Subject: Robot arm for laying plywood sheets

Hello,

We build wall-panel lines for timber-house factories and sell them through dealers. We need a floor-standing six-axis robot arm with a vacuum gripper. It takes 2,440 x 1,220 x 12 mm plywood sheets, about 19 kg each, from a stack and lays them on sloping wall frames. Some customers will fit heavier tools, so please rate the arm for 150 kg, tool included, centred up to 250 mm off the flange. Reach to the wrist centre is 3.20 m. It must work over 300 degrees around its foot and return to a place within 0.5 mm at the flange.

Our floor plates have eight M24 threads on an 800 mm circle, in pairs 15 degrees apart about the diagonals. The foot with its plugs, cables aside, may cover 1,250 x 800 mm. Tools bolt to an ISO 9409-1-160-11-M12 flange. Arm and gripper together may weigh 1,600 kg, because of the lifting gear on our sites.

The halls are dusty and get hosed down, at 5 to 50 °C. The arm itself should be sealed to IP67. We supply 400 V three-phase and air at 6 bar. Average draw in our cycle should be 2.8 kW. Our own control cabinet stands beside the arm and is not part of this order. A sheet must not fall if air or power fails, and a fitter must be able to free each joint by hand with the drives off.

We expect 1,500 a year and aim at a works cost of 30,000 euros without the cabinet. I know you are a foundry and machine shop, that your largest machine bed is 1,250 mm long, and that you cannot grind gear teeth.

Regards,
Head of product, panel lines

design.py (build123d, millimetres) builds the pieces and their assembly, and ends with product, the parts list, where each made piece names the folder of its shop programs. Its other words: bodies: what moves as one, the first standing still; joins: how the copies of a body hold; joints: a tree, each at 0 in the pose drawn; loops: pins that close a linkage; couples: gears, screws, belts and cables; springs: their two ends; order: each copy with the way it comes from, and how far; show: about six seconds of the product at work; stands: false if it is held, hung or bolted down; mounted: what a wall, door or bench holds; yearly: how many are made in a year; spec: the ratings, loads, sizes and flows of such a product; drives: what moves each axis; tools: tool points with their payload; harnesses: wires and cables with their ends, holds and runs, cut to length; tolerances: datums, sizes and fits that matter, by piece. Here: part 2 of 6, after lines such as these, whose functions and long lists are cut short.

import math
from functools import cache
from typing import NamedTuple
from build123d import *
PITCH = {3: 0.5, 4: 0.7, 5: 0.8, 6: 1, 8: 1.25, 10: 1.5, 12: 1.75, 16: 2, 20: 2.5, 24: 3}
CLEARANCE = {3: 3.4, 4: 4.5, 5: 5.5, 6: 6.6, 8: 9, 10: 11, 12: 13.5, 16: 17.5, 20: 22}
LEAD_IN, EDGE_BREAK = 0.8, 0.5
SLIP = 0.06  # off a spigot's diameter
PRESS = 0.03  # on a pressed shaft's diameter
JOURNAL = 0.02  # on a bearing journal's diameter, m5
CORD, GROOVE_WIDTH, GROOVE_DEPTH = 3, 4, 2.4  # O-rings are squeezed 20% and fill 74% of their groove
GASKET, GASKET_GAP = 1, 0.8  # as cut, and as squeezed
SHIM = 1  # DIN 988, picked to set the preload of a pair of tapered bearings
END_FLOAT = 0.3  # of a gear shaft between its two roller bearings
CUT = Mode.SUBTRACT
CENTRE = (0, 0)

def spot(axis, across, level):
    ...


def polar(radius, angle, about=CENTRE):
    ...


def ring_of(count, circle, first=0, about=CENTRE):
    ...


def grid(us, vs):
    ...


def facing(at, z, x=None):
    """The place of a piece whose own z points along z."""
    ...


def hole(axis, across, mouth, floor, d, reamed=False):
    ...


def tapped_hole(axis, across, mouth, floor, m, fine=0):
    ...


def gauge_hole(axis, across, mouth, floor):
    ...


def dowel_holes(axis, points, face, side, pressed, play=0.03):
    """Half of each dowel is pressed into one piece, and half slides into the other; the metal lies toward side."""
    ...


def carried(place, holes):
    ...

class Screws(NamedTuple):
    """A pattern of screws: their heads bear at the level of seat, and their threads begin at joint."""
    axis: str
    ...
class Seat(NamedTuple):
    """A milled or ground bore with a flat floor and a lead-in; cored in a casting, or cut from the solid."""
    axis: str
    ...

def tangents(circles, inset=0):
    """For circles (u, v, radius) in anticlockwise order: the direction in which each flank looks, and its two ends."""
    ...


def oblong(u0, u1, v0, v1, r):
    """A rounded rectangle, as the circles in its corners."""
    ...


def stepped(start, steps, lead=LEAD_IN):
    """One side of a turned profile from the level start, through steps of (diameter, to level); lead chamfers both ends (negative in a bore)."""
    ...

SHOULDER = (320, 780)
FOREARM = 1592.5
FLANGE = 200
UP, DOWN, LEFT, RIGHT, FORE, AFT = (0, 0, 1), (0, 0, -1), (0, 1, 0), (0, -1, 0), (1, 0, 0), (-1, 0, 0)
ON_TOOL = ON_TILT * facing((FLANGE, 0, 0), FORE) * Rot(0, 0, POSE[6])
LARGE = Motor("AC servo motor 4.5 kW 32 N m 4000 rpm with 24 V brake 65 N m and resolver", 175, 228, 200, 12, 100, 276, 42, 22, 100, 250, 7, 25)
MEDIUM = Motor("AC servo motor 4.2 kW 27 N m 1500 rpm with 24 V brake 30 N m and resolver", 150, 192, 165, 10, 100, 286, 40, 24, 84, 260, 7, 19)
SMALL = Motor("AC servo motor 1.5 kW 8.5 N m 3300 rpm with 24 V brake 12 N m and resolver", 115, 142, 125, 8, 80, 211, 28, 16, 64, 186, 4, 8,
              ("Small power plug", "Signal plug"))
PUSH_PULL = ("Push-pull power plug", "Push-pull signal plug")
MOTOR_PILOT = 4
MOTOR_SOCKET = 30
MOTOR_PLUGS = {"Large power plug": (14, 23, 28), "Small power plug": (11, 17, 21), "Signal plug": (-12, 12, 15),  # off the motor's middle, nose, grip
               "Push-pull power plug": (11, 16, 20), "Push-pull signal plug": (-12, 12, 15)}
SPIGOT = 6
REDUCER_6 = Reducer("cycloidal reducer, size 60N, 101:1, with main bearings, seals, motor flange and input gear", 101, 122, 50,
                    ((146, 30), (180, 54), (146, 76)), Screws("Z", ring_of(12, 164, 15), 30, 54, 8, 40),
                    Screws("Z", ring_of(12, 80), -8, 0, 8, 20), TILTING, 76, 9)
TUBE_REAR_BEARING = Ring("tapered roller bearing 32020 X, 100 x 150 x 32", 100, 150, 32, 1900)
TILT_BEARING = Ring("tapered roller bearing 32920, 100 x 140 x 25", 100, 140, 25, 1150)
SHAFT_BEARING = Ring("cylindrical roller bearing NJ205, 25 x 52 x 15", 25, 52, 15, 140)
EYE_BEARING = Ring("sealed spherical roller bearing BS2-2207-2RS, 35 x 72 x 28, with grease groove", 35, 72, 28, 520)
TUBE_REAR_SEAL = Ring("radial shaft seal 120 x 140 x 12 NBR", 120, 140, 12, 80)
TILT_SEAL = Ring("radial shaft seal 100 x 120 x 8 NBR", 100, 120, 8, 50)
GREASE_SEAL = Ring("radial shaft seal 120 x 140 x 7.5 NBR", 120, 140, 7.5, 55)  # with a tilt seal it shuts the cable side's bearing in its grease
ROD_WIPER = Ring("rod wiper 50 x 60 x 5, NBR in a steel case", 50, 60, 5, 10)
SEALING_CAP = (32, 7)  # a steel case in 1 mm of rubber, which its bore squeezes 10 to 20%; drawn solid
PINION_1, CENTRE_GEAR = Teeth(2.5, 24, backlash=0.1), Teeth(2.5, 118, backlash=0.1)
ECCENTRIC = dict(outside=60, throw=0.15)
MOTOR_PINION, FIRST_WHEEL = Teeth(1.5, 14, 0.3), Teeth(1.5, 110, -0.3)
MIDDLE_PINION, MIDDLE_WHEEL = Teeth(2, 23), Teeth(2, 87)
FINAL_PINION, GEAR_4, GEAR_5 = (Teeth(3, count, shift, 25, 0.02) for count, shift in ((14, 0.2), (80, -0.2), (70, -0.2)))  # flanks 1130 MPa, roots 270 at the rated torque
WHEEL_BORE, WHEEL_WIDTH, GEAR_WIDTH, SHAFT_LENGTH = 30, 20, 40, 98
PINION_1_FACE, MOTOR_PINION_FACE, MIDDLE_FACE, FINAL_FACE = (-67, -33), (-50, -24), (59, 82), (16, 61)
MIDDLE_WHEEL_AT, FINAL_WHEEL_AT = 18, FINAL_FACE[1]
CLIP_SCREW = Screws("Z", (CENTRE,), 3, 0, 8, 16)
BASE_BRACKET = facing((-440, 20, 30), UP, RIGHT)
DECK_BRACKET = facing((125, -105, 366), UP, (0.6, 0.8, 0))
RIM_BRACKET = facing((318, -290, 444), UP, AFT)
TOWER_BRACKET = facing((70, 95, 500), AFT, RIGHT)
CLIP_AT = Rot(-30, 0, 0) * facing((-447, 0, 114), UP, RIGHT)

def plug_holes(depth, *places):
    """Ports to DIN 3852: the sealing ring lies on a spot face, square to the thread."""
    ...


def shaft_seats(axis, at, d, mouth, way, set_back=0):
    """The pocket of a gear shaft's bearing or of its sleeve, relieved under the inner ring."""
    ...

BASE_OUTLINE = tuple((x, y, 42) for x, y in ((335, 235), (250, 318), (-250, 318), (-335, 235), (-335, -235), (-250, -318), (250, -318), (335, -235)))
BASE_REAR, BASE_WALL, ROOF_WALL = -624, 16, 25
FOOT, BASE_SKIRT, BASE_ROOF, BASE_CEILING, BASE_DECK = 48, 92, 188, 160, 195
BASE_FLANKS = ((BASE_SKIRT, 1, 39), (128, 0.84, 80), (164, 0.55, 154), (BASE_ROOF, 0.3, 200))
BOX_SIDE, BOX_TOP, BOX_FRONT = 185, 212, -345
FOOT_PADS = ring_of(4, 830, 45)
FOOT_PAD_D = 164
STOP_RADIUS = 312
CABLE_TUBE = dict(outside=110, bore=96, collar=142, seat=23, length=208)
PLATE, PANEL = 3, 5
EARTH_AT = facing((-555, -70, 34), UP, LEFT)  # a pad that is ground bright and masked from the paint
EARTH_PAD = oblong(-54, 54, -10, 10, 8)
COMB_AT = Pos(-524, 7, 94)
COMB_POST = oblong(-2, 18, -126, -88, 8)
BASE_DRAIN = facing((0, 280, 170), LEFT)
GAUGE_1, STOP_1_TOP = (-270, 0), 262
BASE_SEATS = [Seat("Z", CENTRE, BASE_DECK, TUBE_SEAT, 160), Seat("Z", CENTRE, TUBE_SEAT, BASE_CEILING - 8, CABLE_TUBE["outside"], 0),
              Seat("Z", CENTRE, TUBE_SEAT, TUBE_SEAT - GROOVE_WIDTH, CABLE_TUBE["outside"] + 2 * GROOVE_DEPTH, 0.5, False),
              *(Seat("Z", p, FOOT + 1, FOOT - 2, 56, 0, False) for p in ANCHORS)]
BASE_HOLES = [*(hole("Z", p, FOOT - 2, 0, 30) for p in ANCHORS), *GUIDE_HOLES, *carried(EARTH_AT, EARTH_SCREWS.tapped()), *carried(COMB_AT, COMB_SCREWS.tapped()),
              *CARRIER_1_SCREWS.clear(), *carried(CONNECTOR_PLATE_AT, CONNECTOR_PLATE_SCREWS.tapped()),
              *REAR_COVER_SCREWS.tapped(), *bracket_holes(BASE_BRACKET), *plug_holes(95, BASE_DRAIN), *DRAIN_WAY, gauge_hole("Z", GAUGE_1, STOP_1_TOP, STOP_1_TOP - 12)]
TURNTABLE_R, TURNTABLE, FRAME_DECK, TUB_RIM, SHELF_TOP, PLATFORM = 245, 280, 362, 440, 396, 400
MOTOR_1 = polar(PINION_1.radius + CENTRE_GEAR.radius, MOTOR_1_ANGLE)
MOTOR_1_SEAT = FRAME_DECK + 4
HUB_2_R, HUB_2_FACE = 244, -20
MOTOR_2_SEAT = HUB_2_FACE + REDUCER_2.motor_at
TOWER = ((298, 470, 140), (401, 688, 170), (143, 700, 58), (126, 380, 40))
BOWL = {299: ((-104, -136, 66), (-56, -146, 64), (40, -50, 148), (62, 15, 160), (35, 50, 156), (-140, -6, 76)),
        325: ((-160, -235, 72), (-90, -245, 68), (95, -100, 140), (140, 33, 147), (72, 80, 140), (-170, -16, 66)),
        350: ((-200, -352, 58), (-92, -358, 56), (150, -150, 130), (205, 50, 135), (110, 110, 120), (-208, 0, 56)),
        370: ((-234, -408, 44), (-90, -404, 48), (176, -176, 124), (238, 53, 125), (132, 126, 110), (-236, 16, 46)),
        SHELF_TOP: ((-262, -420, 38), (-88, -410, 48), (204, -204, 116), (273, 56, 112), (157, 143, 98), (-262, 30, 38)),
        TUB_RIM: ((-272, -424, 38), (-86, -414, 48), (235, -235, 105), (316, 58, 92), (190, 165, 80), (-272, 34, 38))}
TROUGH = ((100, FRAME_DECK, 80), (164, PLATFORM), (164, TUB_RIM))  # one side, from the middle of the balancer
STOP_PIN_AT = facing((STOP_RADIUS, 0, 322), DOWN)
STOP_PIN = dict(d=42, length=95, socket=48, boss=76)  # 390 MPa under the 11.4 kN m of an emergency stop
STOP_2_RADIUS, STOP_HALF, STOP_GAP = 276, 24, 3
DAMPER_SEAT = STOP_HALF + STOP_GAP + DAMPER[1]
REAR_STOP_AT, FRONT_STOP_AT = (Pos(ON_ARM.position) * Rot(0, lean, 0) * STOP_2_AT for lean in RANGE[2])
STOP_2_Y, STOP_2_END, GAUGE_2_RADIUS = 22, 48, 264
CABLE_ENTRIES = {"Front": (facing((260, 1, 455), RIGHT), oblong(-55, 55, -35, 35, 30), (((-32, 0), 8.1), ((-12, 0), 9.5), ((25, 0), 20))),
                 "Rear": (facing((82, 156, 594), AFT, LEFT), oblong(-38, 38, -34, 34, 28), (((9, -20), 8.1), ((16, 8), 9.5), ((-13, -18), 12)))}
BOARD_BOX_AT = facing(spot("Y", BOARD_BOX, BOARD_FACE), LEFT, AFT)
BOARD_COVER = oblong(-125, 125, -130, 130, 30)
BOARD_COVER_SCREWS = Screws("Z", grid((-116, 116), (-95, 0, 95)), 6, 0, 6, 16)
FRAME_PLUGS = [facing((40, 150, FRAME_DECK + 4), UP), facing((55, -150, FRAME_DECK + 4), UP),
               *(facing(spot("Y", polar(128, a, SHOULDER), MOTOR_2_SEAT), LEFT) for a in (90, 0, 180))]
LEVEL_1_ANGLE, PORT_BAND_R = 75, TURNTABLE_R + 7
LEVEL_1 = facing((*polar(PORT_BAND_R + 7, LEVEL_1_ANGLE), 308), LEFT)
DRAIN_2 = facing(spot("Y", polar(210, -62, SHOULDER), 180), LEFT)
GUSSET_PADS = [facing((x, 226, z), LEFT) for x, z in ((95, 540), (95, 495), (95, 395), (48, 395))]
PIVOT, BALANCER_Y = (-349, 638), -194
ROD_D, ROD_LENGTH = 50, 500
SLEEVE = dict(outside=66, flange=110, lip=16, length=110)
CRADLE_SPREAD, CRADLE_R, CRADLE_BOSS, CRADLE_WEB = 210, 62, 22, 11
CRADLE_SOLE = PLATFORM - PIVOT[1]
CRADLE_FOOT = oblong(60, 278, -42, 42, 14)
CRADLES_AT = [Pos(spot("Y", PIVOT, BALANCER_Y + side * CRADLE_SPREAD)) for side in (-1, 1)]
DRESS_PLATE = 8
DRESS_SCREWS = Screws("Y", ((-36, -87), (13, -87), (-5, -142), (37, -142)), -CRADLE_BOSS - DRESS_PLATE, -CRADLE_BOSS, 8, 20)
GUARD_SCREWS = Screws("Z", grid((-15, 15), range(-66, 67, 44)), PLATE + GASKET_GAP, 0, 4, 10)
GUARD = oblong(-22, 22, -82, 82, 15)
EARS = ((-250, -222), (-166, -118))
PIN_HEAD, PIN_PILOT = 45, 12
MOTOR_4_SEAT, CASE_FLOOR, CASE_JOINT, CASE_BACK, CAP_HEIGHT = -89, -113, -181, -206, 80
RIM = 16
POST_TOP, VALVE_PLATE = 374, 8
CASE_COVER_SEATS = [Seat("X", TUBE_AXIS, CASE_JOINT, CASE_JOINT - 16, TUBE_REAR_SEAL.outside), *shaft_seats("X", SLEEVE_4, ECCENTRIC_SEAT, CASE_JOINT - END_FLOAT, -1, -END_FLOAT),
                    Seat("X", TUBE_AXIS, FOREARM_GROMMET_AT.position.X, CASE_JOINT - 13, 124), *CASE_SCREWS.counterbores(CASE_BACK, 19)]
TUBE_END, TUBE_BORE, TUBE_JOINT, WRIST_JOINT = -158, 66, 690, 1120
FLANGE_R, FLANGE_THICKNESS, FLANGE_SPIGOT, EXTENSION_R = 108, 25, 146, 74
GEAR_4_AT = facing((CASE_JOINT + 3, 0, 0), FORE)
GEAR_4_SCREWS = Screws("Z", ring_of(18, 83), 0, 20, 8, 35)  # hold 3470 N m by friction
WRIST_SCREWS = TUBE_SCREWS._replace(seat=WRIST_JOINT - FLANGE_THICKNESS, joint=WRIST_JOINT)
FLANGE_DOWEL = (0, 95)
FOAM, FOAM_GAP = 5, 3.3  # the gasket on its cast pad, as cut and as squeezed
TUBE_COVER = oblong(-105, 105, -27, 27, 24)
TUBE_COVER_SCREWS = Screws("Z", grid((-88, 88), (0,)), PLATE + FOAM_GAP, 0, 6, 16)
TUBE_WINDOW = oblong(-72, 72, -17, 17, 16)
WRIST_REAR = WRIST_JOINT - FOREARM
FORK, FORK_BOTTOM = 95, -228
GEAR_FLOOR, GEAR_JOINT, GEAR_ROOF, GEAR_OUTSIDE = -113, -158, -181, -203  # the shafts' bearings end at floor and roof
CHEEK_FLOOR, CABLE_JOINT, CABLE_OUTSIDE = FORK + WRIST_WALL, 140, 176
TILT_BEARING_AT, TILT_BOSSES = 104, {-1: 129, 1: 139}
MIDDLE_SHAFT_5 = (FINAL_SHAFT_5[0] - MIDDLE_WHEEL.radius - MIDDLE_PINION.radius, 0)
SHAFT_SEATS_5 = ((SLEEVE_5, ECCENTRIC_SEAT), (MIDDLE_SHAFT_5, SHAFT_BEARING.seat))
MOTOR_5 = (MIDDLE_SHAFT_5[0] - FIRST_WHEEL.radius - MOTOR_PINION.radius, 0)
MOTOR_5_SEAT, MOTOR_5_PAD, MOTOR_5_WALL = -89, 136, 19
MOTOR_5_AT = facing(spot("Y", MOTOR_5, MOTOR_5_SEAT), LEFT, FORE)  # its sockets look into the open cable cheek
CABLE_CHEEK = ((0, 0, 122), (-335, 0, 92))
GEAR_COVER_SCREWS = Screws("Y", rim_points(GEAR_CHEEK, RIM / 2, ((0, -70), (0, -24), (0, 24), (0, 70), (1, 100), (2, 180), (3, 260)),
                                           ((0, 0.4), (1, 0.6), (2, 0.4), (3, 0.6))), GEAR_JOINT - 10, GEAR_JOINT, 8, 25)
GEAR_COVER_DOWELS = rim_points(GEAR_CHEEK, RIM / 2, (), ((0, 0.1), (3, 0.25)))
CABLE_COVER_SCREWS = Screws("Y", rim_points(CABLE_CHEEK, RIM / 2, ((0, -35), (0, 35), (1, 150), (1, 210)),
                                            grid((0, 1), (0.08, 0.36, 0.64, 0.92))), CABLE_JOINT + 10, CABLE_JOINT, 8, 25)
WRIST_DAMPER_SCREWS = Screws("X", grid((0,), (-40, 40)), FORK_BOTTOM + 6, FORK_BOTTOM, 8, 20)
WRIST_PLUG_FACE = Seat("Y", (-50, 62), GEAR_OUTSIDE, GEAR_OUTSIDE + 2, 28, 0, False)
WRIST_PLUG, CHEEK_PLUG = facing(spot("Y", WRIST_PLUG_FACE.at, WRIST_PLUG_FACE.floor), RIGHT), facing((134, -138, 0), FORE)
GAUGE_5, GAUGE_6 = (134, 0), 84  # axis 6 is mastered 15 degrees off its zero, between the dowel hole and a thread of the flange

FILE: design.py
WRIST_SEATS = [*(Seat("Y", CENTRE, s * top, s * TILT_BEARING_AT, TILT_BEARING.seat) for s, top in TILT_BOSSES.items()),
               *(Seat("Y", CENTRE, s * TILT_BEARING_AT, s * (FORK - 4), TILT_SEAL.outside) for s in (-1, 1)),
               *(s for p, d in SHAFT_SEATS_5 for s in shaft_seats("Y", p, d, GEAR_FLOOR, 1, 2)),
               Seat("Y", MOTOR_5, MOTOR_5_SEAT - MOTOR_5_WALL, MOTOR_5_SEAT + 7, SMALL.pilot, 0), Seat("X", CENTRE, WRIST_REAR, WRIST_REAR + SPIGOT + 2, FLANGE_SPIGOT),
               Seat("Y", MIDDLE_SHAFT_5, GEAR_JOINT, GEAR_FLOOR, 173, 0, False)]  # the last clears the first wheel by 3 mm
MOTOR_5_PILOT = Seat("Y", MOTOR_5, MOTOR_5_SEAT, MOTOR_5_SEAT - 6, SMALL.pilot)
MOTOR_5_FACE = Seat("Y", MOTOR_5, MOTOR_5_SEAT + 3.8, MOTOR_5_SEAT, MOTOR_5_PAD + 2, 0, False)
WRIST_HOLES = [*carried(Pos(-FOREARM, 0, 0), WRIST_SCREWS.tapped()), *GEAR_COVER_SCREWS.tapped(), *CABLE_COVER_SCREWS.tapped(),
               *carried(MOTOR_5_AT, SMALL.screws().tapped(24)), *WRIST_DAMPER_SCREWS.tapped(15),
               *carried(CLIP_AT, CLIP_SCREW.tapped()), *plug_holes(24, CHEEK_PLUG), gauge_hole("Y", GAUGE_5, 124, FORK - 1),
               *dowel_holes("Y", GEAR_COVER_DOWELS, GEAR_JOINT, 1, True), *dowel_holes("X", [FLANGE_DOWEL], WRIST_REAR, 1, False)]
GEAR_COVER_SEATS = [*(s for p, d in SHAFT_SEATS_5 for s in shaft_seats("Y", p, d, GEAR_ROOF - END_FLOAT, -1, 2 - END_FLOAT)),
                    *GEAR_COVER_SCREWS.counterbores(GEAR_OUTSIDE, 18.5), WRIST_PLUG_FACE]
GEAR_COVER_HOLES = [*GEAR_COVER_SCREWS.clear(), *plug_holes(23, WRIST_PLUG), *dowel_holes("Y", GEAR_COVER_DOWELS, GEAR_JOINT, -1, False)]
CLAMP_AT = facing((-106, CABLE_OUTSIDE, 0), LEFT)  # holds the gripper's feed beside axis 5
CLAMP_HEIGHT = 28
CLAMP_SCREWS = Screws("Z", grid((-12, 12), (-24, 24)), CLAMP_HEIGHT, 0, 5, 35)
CABLE_COVER_HOLES = [*CABLE_COVER_SCREWS.clear(), *carried(CLAMP_AT, CLAMP_SCREWS.tapped())]
CABLE_COVER_SEATS = CABLE_COVER_SCREWS.counterbores(CABLE_OUTSIDE, 18.5)

TILT_R, TILT_EAR, TRUNNION_AT = 90, 70, 86
# A trunnion is pressed in along two guide studs; the wider bore of the ear leaves a ledge by which a puller draws it out
EAR_BORE = 60
TRUNNION = dict(bore=54, spigot=94, flange=GREASE_SEAL.bore, shoulder=TILT_BEARING_AT + TILT_BEARING.width + SHIM - TRUNNION_AT, length=51)
TRUNNIONS_AT = [facing((0, -TRUNNION_AT, 0), RIGHT), facing((0, TRUNNION_AT, 0), LEFT)]
TRUNNION_SCREWS = Screws("Z", ring_of(12, 78, 15), TRUNNION["length"], 0, 10, 65)  # hold 3440 N m by friction
GEAR_5_FROM = 30
GEAR_5_SCREWS = TRUNNION_SCREWS._replace(seat=60, length=75)
DISC = dict(d=200, rim=18, thickness=24, recess=100, depth=8)  # ISO 9409-1-160-11-M12
REDUCER_6_AT = facing((FLANGE - DISC["thickness"], 0, 0), AFT, LEFT)
CARRIER_6_AT = facing((0, 0, -DISC["thickness"]), DOWN)
MOTOR_6_AT = REDUCER_6_AT * Pos(0, 0, REDUCER_6.motor_at)
TILT_FACE = FLANGE - DISC["thickness"] - REDUCER_6.case[1][1]
TILT_SEATS = [Seat("X", CENTRE, TILT_FACE, TILT_FACE - 32, REDUCER_6.case[2][0]),
              *(Seat("Y", CENTRE, s * TILT_R, s * TRUNNION_AT, TRUNNION["spigot"] + SLIP, 0.5, False) for s in (-1, 1)),
              Seat("Y", CENTRE, TRUNNION_AT, TILT_EAR - 4, EAR_BORE)]
STAY_ANGLE, STAY_RADIUS, SWIVEL_LEVEL = -60, 104, 44
STAY_AT = Rot(STAY_ANGLE, 0, 0) * facing((0, STAY_RADIUS, 0), LEFT)  # a leaf that keeps the swivel's housing from turning with the tool
STAY_SCREWS = Screws("Z", grid((88, 106, FLANGE + SWIVEL_LEVEL), (0,)), PLATE, 0, 6, 16)
*STAY_THREADS, SWIVEL_THREAD = carried(STAY_AT, STAY_SCREWS.tapped())
TILT_HOLES = [*carried(REDUCER_6_AT, REDUCER_6.case_screws.tapped()), *STAY_THREADS,
              *(h for at in TRUNNIONS_AT for h in carried(at, TRUNNION_SCREWS.tapped(TRUNNION_AT - TILT_EAR)))]
TOOL_DOWEL, *TOOL_THREADS = ring_of(12, 160, 90)
DISC_SCREWS = REDUCER_6.output_screws._replace(seat=-DISC["thickness"] + 8, joint=-DISC["thickness"])
DISC_DOWEL, DISC_DOWEL_PLAY = polar(55, 15), 0.2  # only clocks the disc on the carrier, whose spigot centres it
DISC_BORE = Seat("Z", CENTRE, -DISC["thickness"], -DISC["depth"], REDUCER_6.spigot)
DISC_HOLES = [*(tapped_hole("Z", p, 0, -DISC["rim"] - 4, 12) for p in TOOL_THREADS), hole("Z", TOOL_DOWEL, 0, -12, 12, True), *DISC_SCREWS.clear(),
              *carried(CARRIER_6_AT, dowel_holes("Z", [DISC_DOWEL], 0, -1, True)), gauge_hole("Z", polar(GAUGE_6, 105), 0, -DISC["rim"] - 2)]
CARRIER_6_PLUGS = [facing((x, 0, -SPIGOT), DOWN) for x in (-14, 14)]  # fill and drain
# The grommets that close the cable way through forearm and wrist: bore, and (middle, diameter) of each hole
ROUND_GROMMETS = {"Forearm": (CASE_COVER_SEATS[3].d, (((-8, -8), 12.2), ((9, 9), 12.2))),
                  "Wrist": (TRUNNION["bore"], [((0, MOTOR_PLUGS[plug][0]), d) for plug, d in zip(PUSH_PULL, (5.6, 9.6))])}
ROUND_GROMMET_DEPTH = 12

# ---------------------------------------------------------------- gaskets: thickness, outline, window as (outline, inset), screws
GASKETS = {"Cable cover gasket": (GASKET, CABLE_CHEEK, (CABLE_CHEEK, RIM), CABLE_COVER_SCREWS),
           "Tube cover gasket": (FOAM, TUBE_COVER, (TUBE_WINDOW, 0), TUBE_COVER_SCREWS),
           "Board cover gasket": (GASKET, BOARD_COVER, (BOARD_COVER, 17), BOARD_COVER_SCREWS),
           "Button membrane": (GASKET, GUARD, None, GUARD_SCREWS)}
SQUEEZED = Pos(0, 0, (GASKET_GAP - GASKET) / 2)

# ---------------------------------------------------------------- air and tool equipment: plates from the balancer's pivot
DRESS_FOOT = ((-22, -162, 8), (98, -162, 8), (190, -50, 8), (190, 0, 8), (-100, 0, 8), (-85, -52, 30))
DRESS_ARM = ((-85, -50, 8), (183, -50, 40), (354, -24, 14), (360, 114, 8), (328, 114, 8), (317, 0, 14), (49, 10, 30), (6, 90, 10), (-118, 90, 8))
DRESS_ARM_SCREWS = Screws("Y", ((66, -22), (165, -22)), DRESS_SCREWS.seat - DRESS_PLATE, DRESS_SCREWS.seat, 8, 16)
DRESS_FOOT_HOLES = [tapped_hole("Z", p, DRESS_PLATE, -2.5, 8) for p in DRESS_ARM_SCREWS.points]
DRESS_TIES = ((-15, 68), (343, 88))
RAIL, SLOT, SLOT_LIP, SLOT_DEPTH = 40, 8.2, 4, 12  # 40-series profile, slot 8
# The air stand is a plate on the inner cradle, with a gallows of profiles on it; y is up, and z looks toward the balancer
AIR_STAND = ((-25, -162, 8), (60, -162, 8), (98, 120, 20), (240, 120, 8), (240, 220, 8), (53, 220, 8), (53, 100, 30), (-62, 20, 30), (-55, -100, 20))
ON_STAND = CRADLES_AT[1] * facing((0, CRADLE_BOSS, 0), RIGHT)
POST, HANGER, POST_FOOT, BEAM, STAND_RAIL = 75, -225, 70, 385, 340
POSTS_AT = [ON_STAND * facing((x, POST_FOOT + STAND_RAIL / 2, 0), UP, LEFT) for x in (POST, HANGER)]
BEAM_AT = ON_STAND * facing(((POST + HANGER) / 2, BEAM, 0), DOWN)
POST_SCREWS = Screws("Z", grid((POST,), (110, 195)), -DRESS_PLATE, 0, 8, 18)
BEAM_SCREWS = Screws("Z", ring_of(2, POST - HANGER), RAIL, 0, 8, 50)
# width, height, depth, and the middle of its back on the stand
STAND_UNITS = {"Junction box": (72, 108, 50, (HANGER, 410, RAIL)), "Filter regulator": (76, 96, 58, (-142, 325, 0)),
               "Shut-off valve": (44, 140, 36, (HANGER, 182, RAIL)), "Tool supply": (128, 100, 50, (172, 170, 0))}
STAND_UNITS_AT = {name: ON_STAND * Pos(unit[3]) for name, unit in STAND_UNITS.items()}
UNIT_PARTS = {"Filter regulator": ("Regulator knob", "Filter bowl"), "Shut-off valve": ("Shut-off knob", "Shut-off silencer"), "Ejector": ("Ejector silencer",)}
KNOB_AT, SPINDLE = (0, 22), 8
BOWL_THREAD = tapped_hole("Y", (0, 29), -78, -70, 36, 2)
UNIT_SCREWS = Screws("Z", grid((0,), (-30, 30)), -DRESS_PLATE, 0, 6, 16)
EAR_SCREWS = {"Junction box": Screws("Z", grid((0,), (-64, -88)), 3, 0, 6, 14), "Filter regulator": Screws("Z", grid((-30, 30), (60,)), 3, 0, 6, 14)}
SHUT_OFF_SCREWS = Screws("Z", grid((0,), (-52, -22)), STAND_UNITS["Shut-off valve"][2], 0, 6, 45)
# On the arm housing
VALVE_PLATE_OUTLINE = ((10, -60, 10), (345, -60, 20), (345, -176, 10), (484, -176, 10), (484, 100, 10), (10, 100, 10))
VALVES_AT = Pos(172, 20, POST_TOP + VALVE_PLATE)
VALVES = (-66, -44, 0, 22, 44, 66)  # the supply module stands in the gap
MANIFOLDS_AT = [Pos(x, 20, POST_TOP + VALVE_PLATE) for x in (64, 310)]
SIGNAL_BOX = (112, 150, 62)
SIGNAL_BOX_AT = facing((412, -112, POST_TOP - SIGNAL_BOX[1] / 2), RIGHT)
PLATE_UNIT_SCREWS = UNIT_SCREWS._replace(seat=-VALVE_PLATE, length=20)
SIGNAL_BOX_TOP = facing((0, SIGNAL_BOX[1] / 2, 25), RIGHT, UP)
PLATE_UNITS_AT = [VALVES_AT, *MANIFOLDS_AT, SIGNAL_BOX_AT * SIGNAL_BOX_TOP]
PLATE_TIES = [facing((425, 60, 0), UP, LEFT), Pos(462, 20, 0)]

# ---------------------------------------------------------------- gripper: z out of the tool flange, x along the sheet
COUPLING_D, COUPLING, SPACER_BORE, SPACER_LENGTH, ADAPTER = 196, 26, 56, 125, 20
SPACER_STEPS = ((104, 81), (112, SPACER_LENGTH))
# A hollow swivel round the spacer takes air, power and fieldbus across axis 6
SWIVEL = "hollow robot swivel, 104 mm bore, one air channel G1/4 10 bar and four slip rings 24 V 2 A, with bearings and seals"
SWIVEL_AT = facing((FLANGE, 0, 0), FORE)
SWIVEL_D, SWIVEL_HUB = 168, ((136, 36), (146, 52), (136, 80))
SWIVEL_SCREWS = Screws("Z", ring_of(4, 124, 15), SWIVEL_HUB[-1][1], COUPLING, 5, 65)
ADAPTER_OUTLINE = oblong(-280, 280, -100, 100, 15)
ADAPTER_WINDOW = ((100, -28, 12), (225, -54, 12), (225, 54, 12), (100, 28, 12))
LONG_RAIL, CROSS_RAIL = 2030, 1000
INNER_RAILS, OUTER_RAILS = (-80, 80), (-365, 365)
CROSS_RAILS = tuple(495 * k for k in range(-2, 3))
CUP_ROWS = (-480, -160, 160, 480)
RAIL_TOP = SPACER_LENGTH + ADAPTER
CROSSING = RAIL_TOP + 2 * RAIL
HOLDER, HOLDER_REACH = 8, 42
STEM_TOP, STEM_END, CUP_HEIGHT, CUP_D = -28, 130, 25, 62
CUP_THREAD = tapped_hole("Z", CENTRE, 0, 9, 10, 1.25)  # in the brass insert that the cup is vulcanised on
SHEET = (2440, 1220, 12)
COUPLING_SCREWS = Screws("Z", tuple(TOOL_THREADS[::2]), COUPLING - 13, 0, 12, 30)
TOOL_CIRCLE = 84
TOOL_SCREWS = Screws("Z", tuple(polar(TOOL_CIRCLE / 2, side + off) for side in (0, 180) for off in (-35, 0, 35)), RAIL_TOP, COUPLING, 10, 140)
ADAPTER_SCREWS = Screws("Z", grid((-250, -170, 170, 250), INNER_RAILS), SPACER_LENGTH, RAIL_TOP, 8, 30)
ADAPTER_DOWELS = ring_of(2, TOOL_CIRCLE, 90)
COUPLING_SEATS = COUPLING_SCREWS.counterbores(COUPLING, 20)
COUPLING_HOLES = [*COUPLING_SCREWS.clear(), *TOOL_SCREWS.tapped(), *SWIVEL_SCREWS.tapped(), hole("Z", TOOL_DOWEL, 0, 14, 12.03, True),
                  *dowel_holes("Z", ADAPTER_DOWELS, COUPLING, -1, False)]
SPACER_HOLES = [*TOOL_SCREWS._replace(seat=SPACER_LENGTH).clear(13), *dowel_holes("Z", ADAPTER_DOWELS, COUPLING, 1, True),
                *dowel_holes("Z", ADAPTER_DOWELS, SPACER_LENGTH, -1, True)]
ADAPTER_HOLES = [*(hole("Z", p, ADAPTER, 0, CLEARANCE[s.m]) for s in (TOOL_SCREWS, ADAPTER_SCREWS) for p in s.points), *dowel_holes("Z", ADAPTER_DOWELS, 0, 1, False)]
CROSSING_SCREWS = Screws("Z", grid(CROSS_RAILS, (*INNER_RAILS, *OUTER_RAILS)), CROSSING + RAIL, CROSSING, 8, 50)
HOLDER_SCREWS = Screws("Z", grid(CROSS_RAILS, CUP_ROWS), CROSSING + RAIL + HOLDER, CROSSING + RAIL, 8, 18)
HOLDERS_AT = [facing((x, y, CROSSING + RAIL), UP, AFT if x == CROSS_RAILS[0] else FORE) for x, y in HOLDER_SCREWS.points]
HOLDER_HOLES = [tapped_hole("Z", (HOLDER_REACH, 0), HOLDER, -2, 16, 1)]
CROSS_RAIL_HOLES = [hole("Z", (y, 0), RAIL, 0, 8.2) for y in (*INNER_RAILS, *OUTER_RAILS)]
# The ejector and the two vacuum manifolds stand on the outer flanks of the inner rails
EJECTOR_AT = facing((-222, INNER_RAILS[0] - RAIL / 2, RAIL_TOP + RAIL / 2), RIGHT)
EJECTOR = dict(half=42, height=18, modules=(15, 45), depth=60)
EJECTOR_SCREWS = Screws("Z", grid((-26, -2), (0,)), EJECTOR["depth"], 0, 8, 70)
SILENCERS = {"Ejector": (24, 130, 10, [facing((EJECTOR["half"], 0, z), FORE) for z in EJECTOR["modules"]]),  # diameter, length, thread, places
             "Shut-off valve": (38, 110, 16, [facing((0, -STAND_UNITS["Shut-off valve"][1] / 2, 20), RIGHT)])}
EXHAUSTS = {unit: [h for at in places for h in carried(at, [tapped_hole("Z", CENTRE, 0, -8, m, 1)._replace(depth=9)])] for unit, (_, _, m, places) in SILENCERS.items()}
VACUUM_MANIFOLDS_AT = [facing((x, INNER_RAILS[1] + RAIL / 2, CROSSING - RAIL / 2), LEFT) for x in (-725, 725)]
BLOCK_SCREWS = Screws("Z", grid((-44, 44), (0,)), 8, 0, 8, 18)
# Screwed saddles for cable ties: x along the hose, which lies beside the screw
SADDLE, SADDLE_SCREW = (14, 7), Screws("Z", (CENTRE,), 3, 0, 6, 14)
CUP_TIES = {0: -825, 1: -875, 4: -620, 5: -570, 8: 480, 9: 390, 12: 680, 13: 630, 16: 850, 17: 900}  # cup: where its hose crosses the inner rail
SADDLES_AT = {"dress": ON_STAND * facing((POST, 254, RAIL), UP, AFT), "link": ON_STAND * facing((POST, 389, RAIL), UP, AFT),
              "feed": ON_TOOL * facing((0, -284, CROSSING), DOWN, AFT),
              **{f"rail {n}": ON_TOOL * facing((CROSS_RAILS[n - 1], 0, CROSSING + RAIL), UP, FORE if n > 2 else AFT) for n in (2, 3, 4)},
              **{f"cup {k}": ON_TOOL * facing((x, INNER_RAILS[0], RAIL_TOP), DOWN, (CROSS_RAILS[k // 4] - x, -300, 0)) for k, x in CUP_TIES.items()}}

# Push-in fittings and cable glands of the bought air and signal units, as (mouth, way out) in each unit's own frame
FITTINGS = {"Shut-off valve": [((-32, 45, 18), AFT), ((0, 58, 46), UP)],
            "Filter regulator": [((-47, 0, 48), UP), ((48, -20, 29), FORE)],
            "Air manifold": [((0, y, 34), UP) for y in (0, -24, 24)],
            "Valve terminal": [((x, y, 54), UP) for x, y in ((-22, -24), (-22, 24), (44, -24), (66, 24))],
            "Swivel housing": [((94, 10, SWIVEL_LEVEL), FORE)], "Swivel hub": [((*polar(78, -50), 70), (*polar(1, -50), 0))],
            "Ejector": [((16, 0, 70), UP), ((-26, 28, 45), LEFT), ((26, 28, 15), LEFT)],
            "Vacuum manifold": [*(((x, 25, z), LEFT) for x in (-16, 16) for z in range(20, 85, 16)), ((0, -25, 50), RIGHT)]}
GLANDS = {"Junction box": [((50, 36, 20), FORE), ((50, 14, 20), FORE)],
          "Tool supply": [((-45, 64, 20), LEFT), ((78, -20, 20), FORE)],
          "Signal box": [((13, 60, -14), DOWN), ((-70, 45, 26), AFT)],
          "Valve terminal": [((72, -60, 10), RIGHT), ((72, 60, 10), LEFT)],
          "Swivel housing": [((97, -10, SWIVEL_LEVEL), FORE)], "Swivel hub": [((*polar(82, -68), 70), (*polar(1, -68), 0))],
          "Ejector": [((32, 0, 74), UP)]}

# ---------------------------------------------------------------- turned pieces: outside and bore as (radius, z)
PINION_SHANK, PINION_NECK = (-MOTOR_PILOT, MOTOR_SOCKET - MOTOR_PILOT - 1), 18
PINION_1_PROFILE = stepped(PINION_1_FACE[0], ((2 * PINION_1.tip, PINION_1_FACE[1]), (32, PINION_SHANK[0]), (LARGE.socket + PRESS, PINION_SHANK[1])))
MOTOR_PINION_PROFILE = stepped(MOTOR_PINION_FACE[0], ((2 * MOTOR_PINION.tip, MOTOR_PINION_FACE[1]), (PINION_NECK, PINION_SHANK[0]), (SMALL.socket + PRESS, PINION_SHANK[1])))
# The axis 4 pinion bottoms in the motor's shaft and has no step at its mouth: 60 MPa of bending there and 90 in the neck at the rated torque
PINION_4_CONE = (-16, -6)
PINION_4_PROFILE = [*MOTOR_PINION_PROFILE[:4], (PINION_NECK / 2, PINION_4_CONE[0]), ((MEDIUM.socket + PRESS) / 2, PINION_4_CONE[1]),
                    *stepped(0, ((MEDIUM.socket + PRESS, MOTOR_SOCKET - MOTOR_PILOT),))[2:]]
SHAFT_JOURNAL, WHEEL_SEAT = SHAFT_BEARING.bore + JOURNAL, WHEEL_BORE + 0.05  # shrunk and keyed: 750 N m
SHAFT_SHOULDERS = (SHAFT_BEARING.width, SHAFT_LENGTH - SHAFT_BEARING.width)
FINAL_SHAFT_PROFILE = stepped(0, ((SHAFT_JOURNAL, SHAFT_SHOULDERS[0]), (WHEEL_BORE, FINAL_FACE[0]), (2 * FINAL_PINION.tip, FINAL_FACE[1]),
                                  (WHEEL_SEAT, SHAFT_SHOULDERS[1]), (SHAFT_JOURNAL, SHAFT_LENGTH)))
MIDDLE_SHAFT_PROFILE = stepped(0, ((SHAFT_JOURNAL, SHAFT_SHOULDERS[0]), (WHEEL_SEAT, MIDDLE_WHEEL_AT + WHEEL_WIDTH), (36, MIDDLE_FACE[0]),
                                   (2 * MIDDLE_PINION.tip, MIDDLE_FACE[1]), (WHEEL_BORE, SHAFT_SHOULDERS[1]), (SHAFT_JOURNAL, SHAFT_LENGTH)))
GEAR_4_SLEEVE, GEAR_4_HUB, GEAR_4_BORE = -20, CASE_FLOOR - SHIM - GEAR_4_AT.position.X, TUBE_REAR_BEARING.bore
GEAR_4_PROFILES = (stepped(GEAR_4_SLEEVE, ((TUBE_REAR_SEAL.bore, 0), (2 * GEAR_4.tip, GEAR_WIDTH), (112, GEAR_4_HUB))),
                   stepped(GEAR_4_SLEEVE, ((102, 0), (TUBE_BORE, GEAR_4_SCREWS.joint), (GEAR_4_BORE, GEAR_4_HUB)), -LEAD_IN))
GEAR_5_TO, GEAR_5_RECESS, GEAR_5_RIM = GEAR_5_FROM + GEAR_WIDTH, 47, 182
GEAR_5_PROFILES = (stepped(GEAR_5_FROM, ((2 * GEAR_5.tip, GEAR_5_TO),)),
                   [(GEAR_5_RIM / 2 + 1, GEAR_5_FROM), (GEAR_5_RIM / 2, GEAR_5_FROM + 1), (GEAR_5_RIM / 2, GEAR_5_RECESS),
                    *stepped(GEAR_5_RECESS, ((TRUNNION["flange"], TRUNNION["length"]), (SEALING_CAP[0] - 0.2, GEAR_5_SCREWS.seat), (GEAR_5_RIM, GEAR_5_TO)), -LEAD_IN)])
# The cones on trunnion and cable tube lead the lips of their seals on, DIN 3760
TRUNNION_JOURNAL, TRUNNION_FLANGE, TRUNNION_CONE = TILT_BEARING.bore + JOURNAL, TRUNNION["flange"] - 0.02, (4.5, 11)
TRUNNION_PROFILES = ([*stepped(0, ((TRUNNION["spigot"], TRUNNION_CONE[0]),))[:2], (TRUNNION["spigot"] / 2, TRUNNION_CONE[0]), (TRUNNION_JOURNAL / 2, TRUNNION_CONE[1]),
                      *stepped(0, ((TRUNNION_JOURNAL, TRUNNION["shoulder"]), (TRUNNION_FLANGE, TRUNNION["length"])))[2:]],
                     [*stepped(0, ((TRUNNION["bore"], TRUNNION["length"]),), -0.5)[:2], *stepped(0, ((TRUNNION["bore"], TRUNNION["length"]),), -2)[2:]])
DISC_PROFILES = (stepped(-DISC["thickness"], ((124, -DISC["rim"]), (DISC["d"], 0))),
                 stepped(DISC_BORE.mouth, ((DISC_BORE.d, DISC_BORE.floor), (DISC["recess"], 0)), -LEAD_IN))
DISC_SEATS = DISC_SCREWS.counterbores(-DISC["depth"], 15)
CABLE_TUBE_LAND = (CABLE_TUBE["length"] - 26, CABLE_TUBE["length"] - 8)
CABLE_TUBE_PROFILES = ([*stepped(0, ((CABLE_TUBE["outside"] + 3 * PRESS, CABLE_TUBE["seat"]), (CABLE_TUBE["collar"], CABLE_TUBE["seat"] + 5),
                                     (CABLE_TUBE["outside"], CABLE_TUBE["length"])))[:-2],
                        (CABLE_TUBE["outside"] / 2, CABLE_TUBE_LAND[1]), (CABLE_TUBE["outside"] / 2 - 3, CABLE_TUBE["length"])],
                       stepped(0, ((CABLE_TUBE["bore"], CABLE_TUBE["length"]),), -2))
SLEEVE_END = SLEEVE["lip"] - SLEEVE["length"]
SLEEVE_PROFILES = (stepped(SLEEVE_END, ((SLEEVE["outside"] - SLIP, 0), (SLEEVE["flange"], SLEEVE["lip"]))),
                   stepped(SLEEVE_END, ((ROD_D + 0.1, SLEEVE["lip"] - ROD_WIPER.width), (ROD_WIPER.outside, SLEEVE["lip"])), -LEAD_IN))
COUPLING_PROFILES = (stepped(-SPIGOT, ((DISC["recess"] - SLIP, 0), (COUPLING_D, COUPLING))), stepped(-SPIGOT, ((SPACER_BORE, COUPLING),), -LEAD_IN))
SPACER_PROFILES = (stepped(COUPLING, SPACER_STEPS), stepped(COUPLING, ((SPACER_BORE, SPACER_LENGTH),), -LEAD_IN))
ECCENTRIC_PROFILES = (stepped(0, ((ECCENTRIC["outside"], SHAFT_BEARING.width),), 0.5), stepped(0, ((SHAFT_BEARING.outside - 0.5, SHAFT_BEARING.width),), -LEAD_IN))
EYE_SPACER = EARS[1][0] - BALANCER_Y - EYE_BEARING.width / 2
EYE_SPACER_PROFILES = (stepped(0, ((PIN_HEAD - 1, EYE_SPACER),), 0.5), stepped(0, ((EYE_BEARING.bore + 0.2, EYE_SPACER),), -0.5))
EYE_PIN = dict(shoulder=PIN_PILOT + EYE_SPACER + EYE_BEARING.width, length=PIN_PILOT + EARS[1][0] - EARS[0][0] + 14, stud=34)
STUD = dict(d=24, pitch=PITCH[24], relief=6, relief_d=19.6)  # DIN 76
PIN_FLATS, FLAT_LENGTH = 36, 12


def stud(length):
    """A thread with its chamfer and relief, under a shoulder at z = 0."""
    r, root = STUD["d"] / 2, STUD["relief_d"] / 2
    return (r - 2, -length), (r, 2 - length), (r, -STUD["relief"]), (root, -STUD["relief"]), (root, 0)


STOP_PIN_PROFILE = stepped(-STOP_PIN["socket"], ((STOP_PIN["d"] - 2 * SLIP, STOP_PIN["length"]),), 1.5)
EYE_PIN_PROFILE = [*stud(EYE_PIN["stud"]), *stepped(0, ((EYE_BEARING.bore - 0.02, EYE_PIN["shoulder"]), (PIN_HEAD - SLIP, EYE_PIN["length"])))]


# ================================================================ sketches and features
def outline(corners):
    """A face through corners (u, v), or (u, v, radius) where one is rounded."""
    points, turns = [Vector(c[0], c[1]) for c in corners], []
    for k, (corner, p) in enumerate(zip(corners, points)):
        if len(corner) < 3:
            turns.append((p,))
            continue
        back, on = (points[k - 1] - p).normalized(), (points[(k + 1) % len(points)] - p).normalized()
        half, r = math.radians(back.get_angle(on)) / 2, corner[2]
        turns.append((p + back * (r / math.tan(half)), p + (back + on).normalized() * (r / math.sin(half) - r), p + on * (r / math.tan(half))))
    edges = []
    for turn, following in zip(turns, (*turns[1:], turns[0])):
        if len(turn) == 3:
            edges.append(Edge.make_three_point_arc(*turn))
        if (turn[-1] - following[0]).length > 1e-6:
            edges.append(Edge.make_line(turn[-1], following[0]))
    return Face(Wire(edges))


def hull(circles, inset=0):
    """The face that a band round the circles encloses."""
    flanks, edges = tangents(circles, inset), []
    for k, circle in enumerate(circles):
        (before, _, start), (after, end, onward) = flanks[k - 1], flanks[k]
        middle = polar(circle[2] - inset, before + (after - before) % 360 / 2, circle)
        edges += [Edge.make_three_point_arc(start, middle, end), Edge.make_line(end, onward)]
    return Face(Wire(edges))


def block(u0, u1, v0, v1, r=0):
    return hull(oblong(u0, u1, v0, v1, r)) if r else outline(((u0, v0), (u1, v0), (u1, v1), (u0, v1)))


def disc(d, at=CENTRE):
    return Face(Wire.make_circle(d / 2, Plane((*at, 0))))


def hexagon(flats):
    return outline(ring_of(6, flats / math.cos(math.pi / 6)))


def quartered(corners):
    """The corners of one side, repeated round all four."""
    return [(c[0] * cos - c[1] * sin, c[0] * sin + c[1] * cos, *c[2:]) for cos, sin in ((1, 0), (0, 1), (-1, 0), (0, -1)) for c in corners]


def laid(face, axis, level):
    return Pos(spot(axis, CENTRE, level)) * {"X": Plane.YZ, "Y": Plane.XZ, "Z": Plane.XY}[axis].location * face


def each(things):
    return things if isinstance(things, list) else [things]


def slab(faces, axis, start, end, mode=Mode.ADD, place=Location()):
    """Extrudes one sketch, or several, between two levels."""
    faces = [place * laid(f, axis, start) for f in each(faces)]
    way = (place * Pos(spot(axis, CENTRE, end - start))).position - place.position
    extrude(faces, way.length, dir=way.normalized(), mode=mode)


def turned(profile, axis="Z", at=CENTRE, mode=Mode.ADD, place=Location()):
    """Revolves a profile of (radius, level)."""
    on = place * facing(spot(axis, at, 0), spot(axis, CENTRE, 1))
    revolve(on * laid(outline(profile), "Y", 0), on.z_axis, mode=mode)


def prism(face, axis, start, end, place=Location()):
    return place * Solid.extrude(laid(face, axis, start), spot(axis, CENTRE, end - start))


def tapering(sections, axis, place=Location()):
    """A solid with straight walls from each (sketch, level) to the next."""
    return Solid.make_loft([(place * laid(face, axis, level)).outer_wire() for face, level in sections], ruled=True)


def drafted(sections, axis, mode=Mode.ADD, place=Location()):
    add(tapering(sections, axis, place), mode=mode)


def pillow(circles, axis, steps, mode=Mode.ADD, place=Location()):
    """A hull of circles with draft and bevels: steps are (level, inset)."""
    drafted([(hull(circles, inset), level) for level, inset in steps], axis, mode, place)


def boss(places, d, depth, stock=0):
    """A round boss under one place, or under several, with 3 degrees of draft."""
    shape = cutter(((0, stock), (d / 2 - stock / 20, stock), (d / 2 + depth / 20, -depth), (0, -depth)), CENTRE, UP)
    add([place * shape for place in each(places)])


def blend(builder, r):
    """Rounds the edges where the last feature meets the casting."""
    fillet(builder.edges(Select.NEW), r)


def even(rows, count):
    """Rows at even steps, on curves that pass through the given ones and never overshoot them."""
    rates = [[(v - u) / (b[0] - a[0]) for u, v in zip(a, b)] for a, b in zip(rows, rows[1:])]
    slopes = [rates[0], *([2 * p * q / (p + q) if p * q > 0 else 0 for p, q in zip(a, b)] for a, b in zip(rates, rates[1:])), rates[-1]]
    for i in range(count):
        level = rows[0][0] + i * (rows[-1][0] - rows[0][0]) / (count - 1)
        k = max(k for k, row in enumerate(rows[:-1]) if row[0] <= level)
        step = rows[k + 1][0] - rows[k][0]
        t = (level - rows[k][0]) / step
        yield [(1 + 2 * t) * (1 - t) ** 2 * a + t * (1 - t) ** 2 * step * p + t * t * (3 - 2 * t) * b + t * t * (t - 1) * step * q
               for a, b, p, q in zip(rows[k], rows[k + 1], slopes[k], slopes[k + 1])]


def flowing(rows, section, axis, count):
    """A smooth solid through the sections of rows (level, sizes ...)."""
    return Solid.make_loft([laid(section(*row[1:]), axis, row[0]).outer_wire() for row in even(rows, count)])


def cutter(profile, at, along):
    return facing(at, along) * Solid.revolve(laid(outline(profile), "Y", 0), 360, Axis.Z)


def drilled(holes):
    tools = []
    for h in holes:
        mouth = ((h.tap / 2, 0), (h.tap / 2, h.thread), (h.d / 2, h.thread)) if h.tap else ((h.d / 2, 0),)
        tools.append(cutter(((0, 0), *mouth, (h.d / 2, h.depth), (0, h.depth + 0.3 * h.d)), h.at, h.along))
    add(tools, mode=CUT)


def seat_tools(seats, stock=0):
    """The room of each seat; with stock, as it is cored."""
    tools = []
    for s in seats:
        r, depth, over = s.d / 2 - stock, abs(s.floor - s.mouth) - stock, stock + 0.2
        if s.cored or not stock:
            mouth = ((0, -over), (r + s.lead + over, -over), (r, s.lead)) if s.lead and stock < s.lead else ((0, -over), (r, -over))
            tools.append(cutter((*mouth, (r, depth), (0, depth)), spot(s.axis, s.at, s.mouth), spot(s.axis, CENTRE, s.floor - s.mouth)))
    return tools


def bored(seats):
    if seats:
        add(seat_tools(seats), mode=CUT)


def machined(casting, seats=(), holes=()):
    with BuildPart() as piece:
        add(casting)
        bored(seats)
        drilled(holes)
    return piece.part


def lathed(outside, inside=()):
    turned([*outside, *(inside[::-1] or ((0, outside[-1][1]), (0, outside[0][1])))])

def toothed(teeth):
    """The face of a spur gear, with a tooth on +x; the tips run past the blank."""
    pressure = math.radians(teeth.angle)
    base, root, tip = teeth.radius * math.cos(pressure), teeth.tip - 2.25 * teeth.module, teeth.tip + 0.1
    thickness = teeth.module * (math.pi / 2 + 2 * teeth.shift * math.tan(pressure)) - teeth.backlash

    def half(r):
        roll = math.acos(min(base / r, 1))
        return math.degrees(thickness / 2 / teeth.radius + math.tan(pressure) - pressure - math.tan(roll) + roll)

    def flank(points):
        """On a large wheel the involute is an arc, within 0.01 mm."""
        return Edge.make_spline(points) if teeth.count < 80 else Edge.make_three_point_arc(*points[::3])

    radii, edges = [root + (tip - root) * k / 6 for k in range(7)], []
    for k in range(teeth.count):
        rising, falling = ([Vector(polar(r, 360 * k / teeth.count + side * half(r))) for r in radii] for side in (-1, 1))
        edges += [flank(rising), Edge.make_line(rising[-1], falling[-1]), flank(falling[::-1]),
                  Edge.make_line(falling[0], polar(root, 360 * (k + 1) / teeth.count - half(root)))]
    return Face(Wire(edges))


def hobbed(teeth, start, end):
    slab(Face(Wire.make_circle(teeth.tip + 2), [toothed(teeth).outer_wire()]), "Z", start, end, CUT)


def ring_groove(bore, face, way):
    """The groove of an O-ring in a face at that level; the metal lies toward way."""
    slab(disc(bore + CORD + GROOVE_WIDTH) - disc(bore + CORD - GROOVE_WIDTH), "Z", face, face + way * GROOVE_DEPTH, CUT)


def flats(across, start, end):
    slab([block(-50, 50, across / 2, 50), block(-50, 50, -50, -across / 2)], "Z", start, end, CUT)


# ================================================================ base and frame
# A casting's function gives its shape before boring and drilling; stock is what its machined faces carry.
def base_pockets(wall=0):
    """The bays for the floor screws, and one for the drain valve."""
    def pocket(circles, floor, turn):
        return tapering(((hull(circles, -wall), floor - wall), (hull(circles, -wall - (200 - floor) / 14), 200)), "Z", Rot(0, 0, turn))

    return [*(pocket(((368, 42, 36), (368, -42, 36), (480, -92, 36), (480, 92, 36)), FOOT, turn) for turn in (45, 135, 225, 315)),
            pocket(oblong(272, 420, -42, 42, 16), 104, 90)]


def base_section(share, r, wall=0):
    return hull([(x * share, y * share, r) for x, y, _ in BASE_OUTLINE], wall)


def base_casting(stock=0, skin=0):
    with BuildPart() as base:
        drafted(((hull(BASE_OUTLINE), 4), (base_section(*BASE_FLANKS[0][1:]), BASE_SKIRT)), "Z")
        add(flowing(BASE_FLANKS, base_section, "Z", 7))
        add(base_pockets(), mode=CUT)
        slab(block(-BOX_SIDE, BOX_SIDE, 6, BOX_TOP, 6), "X", BASE_REAR, BOX_FRONT)
        slab(block(-140, 140, 8, BASE_ROOF - 3, 16), "X", BOX_FRONT, -230)
        blend(base, 10)
        pillow(oblong(-STOP_RADIUS - 24, -256, -28, 28, 10), "Z", ((172, 0), (STOP_1_TOP - 6, 2), (STOP_1_TOP, 8)))  # axis 1 stop
        blend(base, 10)
        slab([disc(FOOT_PAD_D, p) & hull(BASE_OUTLINE, 3) for p in FOOT_PADS], "Z", -stock, 8)
        room = tapering(((hull(BASE_OUTLINE, BASE_WALL), -10),
                         *((base_section(share, r, BASE_WALL + 2 * k), min(z, BASE_ROOF - ROOF_WALL)) for k, (z, share, r) in enumerate(BASE_FLANKS[:3]))), "Z")
        add(room.cut(*base_pockets(BASE_WALL - 2), *(Solid.make_cylinder(FOOT_PAD_D / 2 + 4, FOOT + 20, Plane((*p, -20))) for p in FOOT_PADS)), mode=CUT)
        turned(((0, BASE_CEILING - stock), (170, BASE_CEILING - stock), (170, BASE_CEILING), (180, 176), (174, BASE_DECK + stock), (0, BASE_DECK + stock)))
        slab(block(-160, 160, 22, 190, 14), "X", BASE_REAR - 1, BOX_FRONT - 40, CUT)
        slab(outline(((-174, 17, 8), (174, 17, 8), (174, 172), (150, 194), (-150, 194), (-174, 172))), "X", BASE_REAR + 24, BOX_FRONT - 13, CUT)
        slab(block(-128, 128, -20, 168, 10), "X", BOX_FRONT - 50, -260, CUT)
        slab(block(-170, 170, -20, 108, 10), "X", BOX_FRONT - 48, -330, CUT)
        slab(block(-596, -415, -145, 145, 20), "Z", 180, BOX_TOP + 1, CUT)
        turned(((0, stock), (16, stock), (16, -103), (9, -103), (9, -116), (0, -116)), place=BASE_DRAIN)
        pillow(EARTH_PAD, "Z", ((-22, -1), (skin, 0)), place=EARTH_AT)
        blend(base, 5)
        pillow(COMB_POST, "Z", ((-80, -3), (skin, 0)), place=COMB_AT)
        blend(base, 5)
        boss(BASE_BRACKET, 50, 20)
        blend(base, 5)
    return base.part


def make_base():
    return machined(base_casting(), BASE_SEATS, BASE_HOLES)


def motor_pad(motor, at=CENTRE):
    half = motor.side / 2
    return block(at[0] - half, at[0] + half, at[1] - half, at[1] + half, 18)


def bowl():
    rows = [(z, *(size for circle in circles for size in circle)) for z, circles in BOWL.items()]
    return flowing(rows, lambda *sizes: hull([sizes[k:k + 3] for k in range(0, len(sizes), 3)]), "Z", 5)


def stop_rebate(wall=0):
    """The front damper of axis 2 runs in a rebate in the tower's edge, and lands on its floor."""
    return prism(block(200, 340, -DAMPER_SEAT - wall, 200), "Y", -10, STOP_2_END + 6 + wall / 2, FRONT_STOP_AT)


def frame_casting(stock=0):
    with BuildPart() as frame:
        turned(((0, TURNTABLE - stock), (TURNTABLE_R, TURNTABLE - stock), (TURNTABLE_R + 2, FRAME_DECK, 12), (0, FRAME_DECK)))
        band = outline(((TURNTABLE_R - 4, 284), (PORT_BAND_R, 287, 3), (PORT_BAND_R, 330, 5), (TURNTABLE_R - 4, 345)))
        revolve(Rot(0, 0, LEVEL_1_ANGLE - 12) * laid(band, "Y", 0), Axis.Z, 42)  # raised band round the oil level port
        add(bowl())
        slab(outline(((-400, SHELF_TOP), (-10, SHELF_TOP, 200), (190, TUB_RIM + 1), (-400, TUB_RIM + 1))), "Y", -500, 0, CUT)
        slab(block(-400, 0, -10, 260), "Z", SHELF_TOP, TUB_RIM + 1, CUT)
        tub_floor = ((20, -10, 80), (20, -240, 62), (175, -185, 68), (225, -45, 60))
        tub_mouth = ((22, -8, 84), (10, -332, 82), (232, -232, 88), (320, -40, 60))
        drafted(((hull(tub_floor), FRAME_DECK), (hull(tub_mouth), TUB_RIM + 1)), "Z", CUT)
        slab(outline((*TROUGH, *((-y, *rest) for y, *rest in TROUGH[::-1]))), "X", -400, 10, CUT, Pos(0, BALANCER_Y, 0))
        slab(outline(((-68, -60), (96, -60), (96, 260), (-220, 260), (-220, 62, 20), (-68, 62, 16))), "Z", FRAME_DECK, TUB_RIM + 1, CUT)  # room for motor 1
        pillow(TOWER, "Y", ((1, 8), (10, 0), (132, 2), (148, 18)))
        add(stop_rebate(), mode=CUT)
        box_root = oblong(-165, 150, -150, 150, 70)
        drafted(((hull(box_root), -160), (hull(BOARD_COVER, -2), -20), (hull(BOARD_COVER), stock)), "Z", place=BOARD_BOX_AT)
        slab(outline(((15, 345), (125, 345), (125, 630), (100, 630, 20))), "Y", 196, 216)  # gusset
        add(prism((hull(TOWER, 19) & block(0, 600, FRAME_DECK + 8, 640)).face(), "Y", 16, 128) - stop_rebate(28), mode=CUT)
        rooms = ((oblong(-135, 138, -138, 112, 40), -165), (oblong(-130, 135, -134, 112, 30), -140),
                 (oblong(-118, 120, -124, 112, 20), -95), (oblong(-107, 107, -112, 112, 14), -22), (oblong(-107, 107, -112, 112, 14), 5))
        drafted([(hull(room), z) for room, z in rooms], "Z", CUT, BOARD_BOX_AT)  # board recess
        turned(((0, 0), (HUB_2_R, 0, 8), (HUB_2_R - 2, 88, 40), (199, 178, 12), (168, 178, 8), (158, MOTOR_2_SEAT - 5, 8), (0, MOTOR_2_SEAT - 5)), "Y", SHOULDER)
        slab(outline(((285, 960), (440, 960), (440, 1040, 10), (285, 1040, 10))), "Y", STOP_2_END + 4, 86)  # calibration pad
        blend(frame, 3)
        slab(hull(((*GAUGE_1, 12), (-230, 0, 20))), "Z", TURNTABLE + 3, TURNTABLE + 15)
        slab(outline(((210, DAMPER_SEAT), (STOP_2_RADIUS + 22, DAMPER_SEAT, 6), (STOP_2_RADIUS + 16, DAMPER_SEAT + 44, 50), (128, 200))),
             "Y", 1, STOP_2_END + 2, place=REAR_STOP_AT)  # shoulder for the rear damper of axis 2
        for at in CRADLES_AT:
            slab(hull(CRADLE_FOOT, 1), "Z", SHELF_TOP - PIVOT[1], CRADLE_SOLE + stock, place=at)
        slab(motor_pad(LARGE, MOTOR_1), "Z", 322, MOTOR_1_SEAT + stock)
        slab(motor_pad(LARGE, SHOULDER), "Y", MOTOR_2_SEAT - 10, MOTOR_2_SEAT + stock)
        turned(((0, 270), (184, 270), (182, 338, 10), (58, 338), (58, FRAME_DECK + 1), (0, FRAME_DECK + 1)), mode=CUT)  # gear chamber 1
        slab(disc(74, MOTOR_1), "Z", 296, MOTOR_1_SEAT + 5, CUT)
        turned(((0, 15), (226, 15, 8), (226, 72, 8), (203, 72, 8), (200, 40), (166, 40), (166, 100), (216, 100, 6), (186, 162, 6), (172, 162, 6), (164, 142),
                (30, 142), (30, 180), (0, 180)), "Y", SHOULDER, CUT)  # oil chamber 2
        slab(hull(CABLE_ENTRIES["Rear"][1], -11), "Z", -42, 0, place=CABLE_ENTRIES["Rear"][0])
        for at, window, _ in CABLE_ENTRIES.values():
            slab(hull(window), "Z", -52, 6, CUT, at)
        boss(STOP_PIN_AT, STOP_PIN["boss"], STOP_PIN["socket"] + 14)
        boss(DECK_BRACKET, 50, 10)
        boss(RIM_BRACKET, 50, 32)
        boss(TOWER_BRACKET, 50, 26)
        blend(frame, 5)
        boss(FRAME_PLUGS, 32, 10, stock)
        blend(frame, 3)
        boss(LEVEL_1, 32, 18, stock)
        boss(DRAIN_2, 30, 44, stock)
        boss(GUSSET_PADS, 24, 12)
        add([cutter(((0, -34), (20, -34), (20, -23), (13, -17), (0, -17)), at.position, LEFT) for at in FRAME_PLUGS[2:]], mode=CUT)  # cores behind the plugs' bosses
    return frame.part
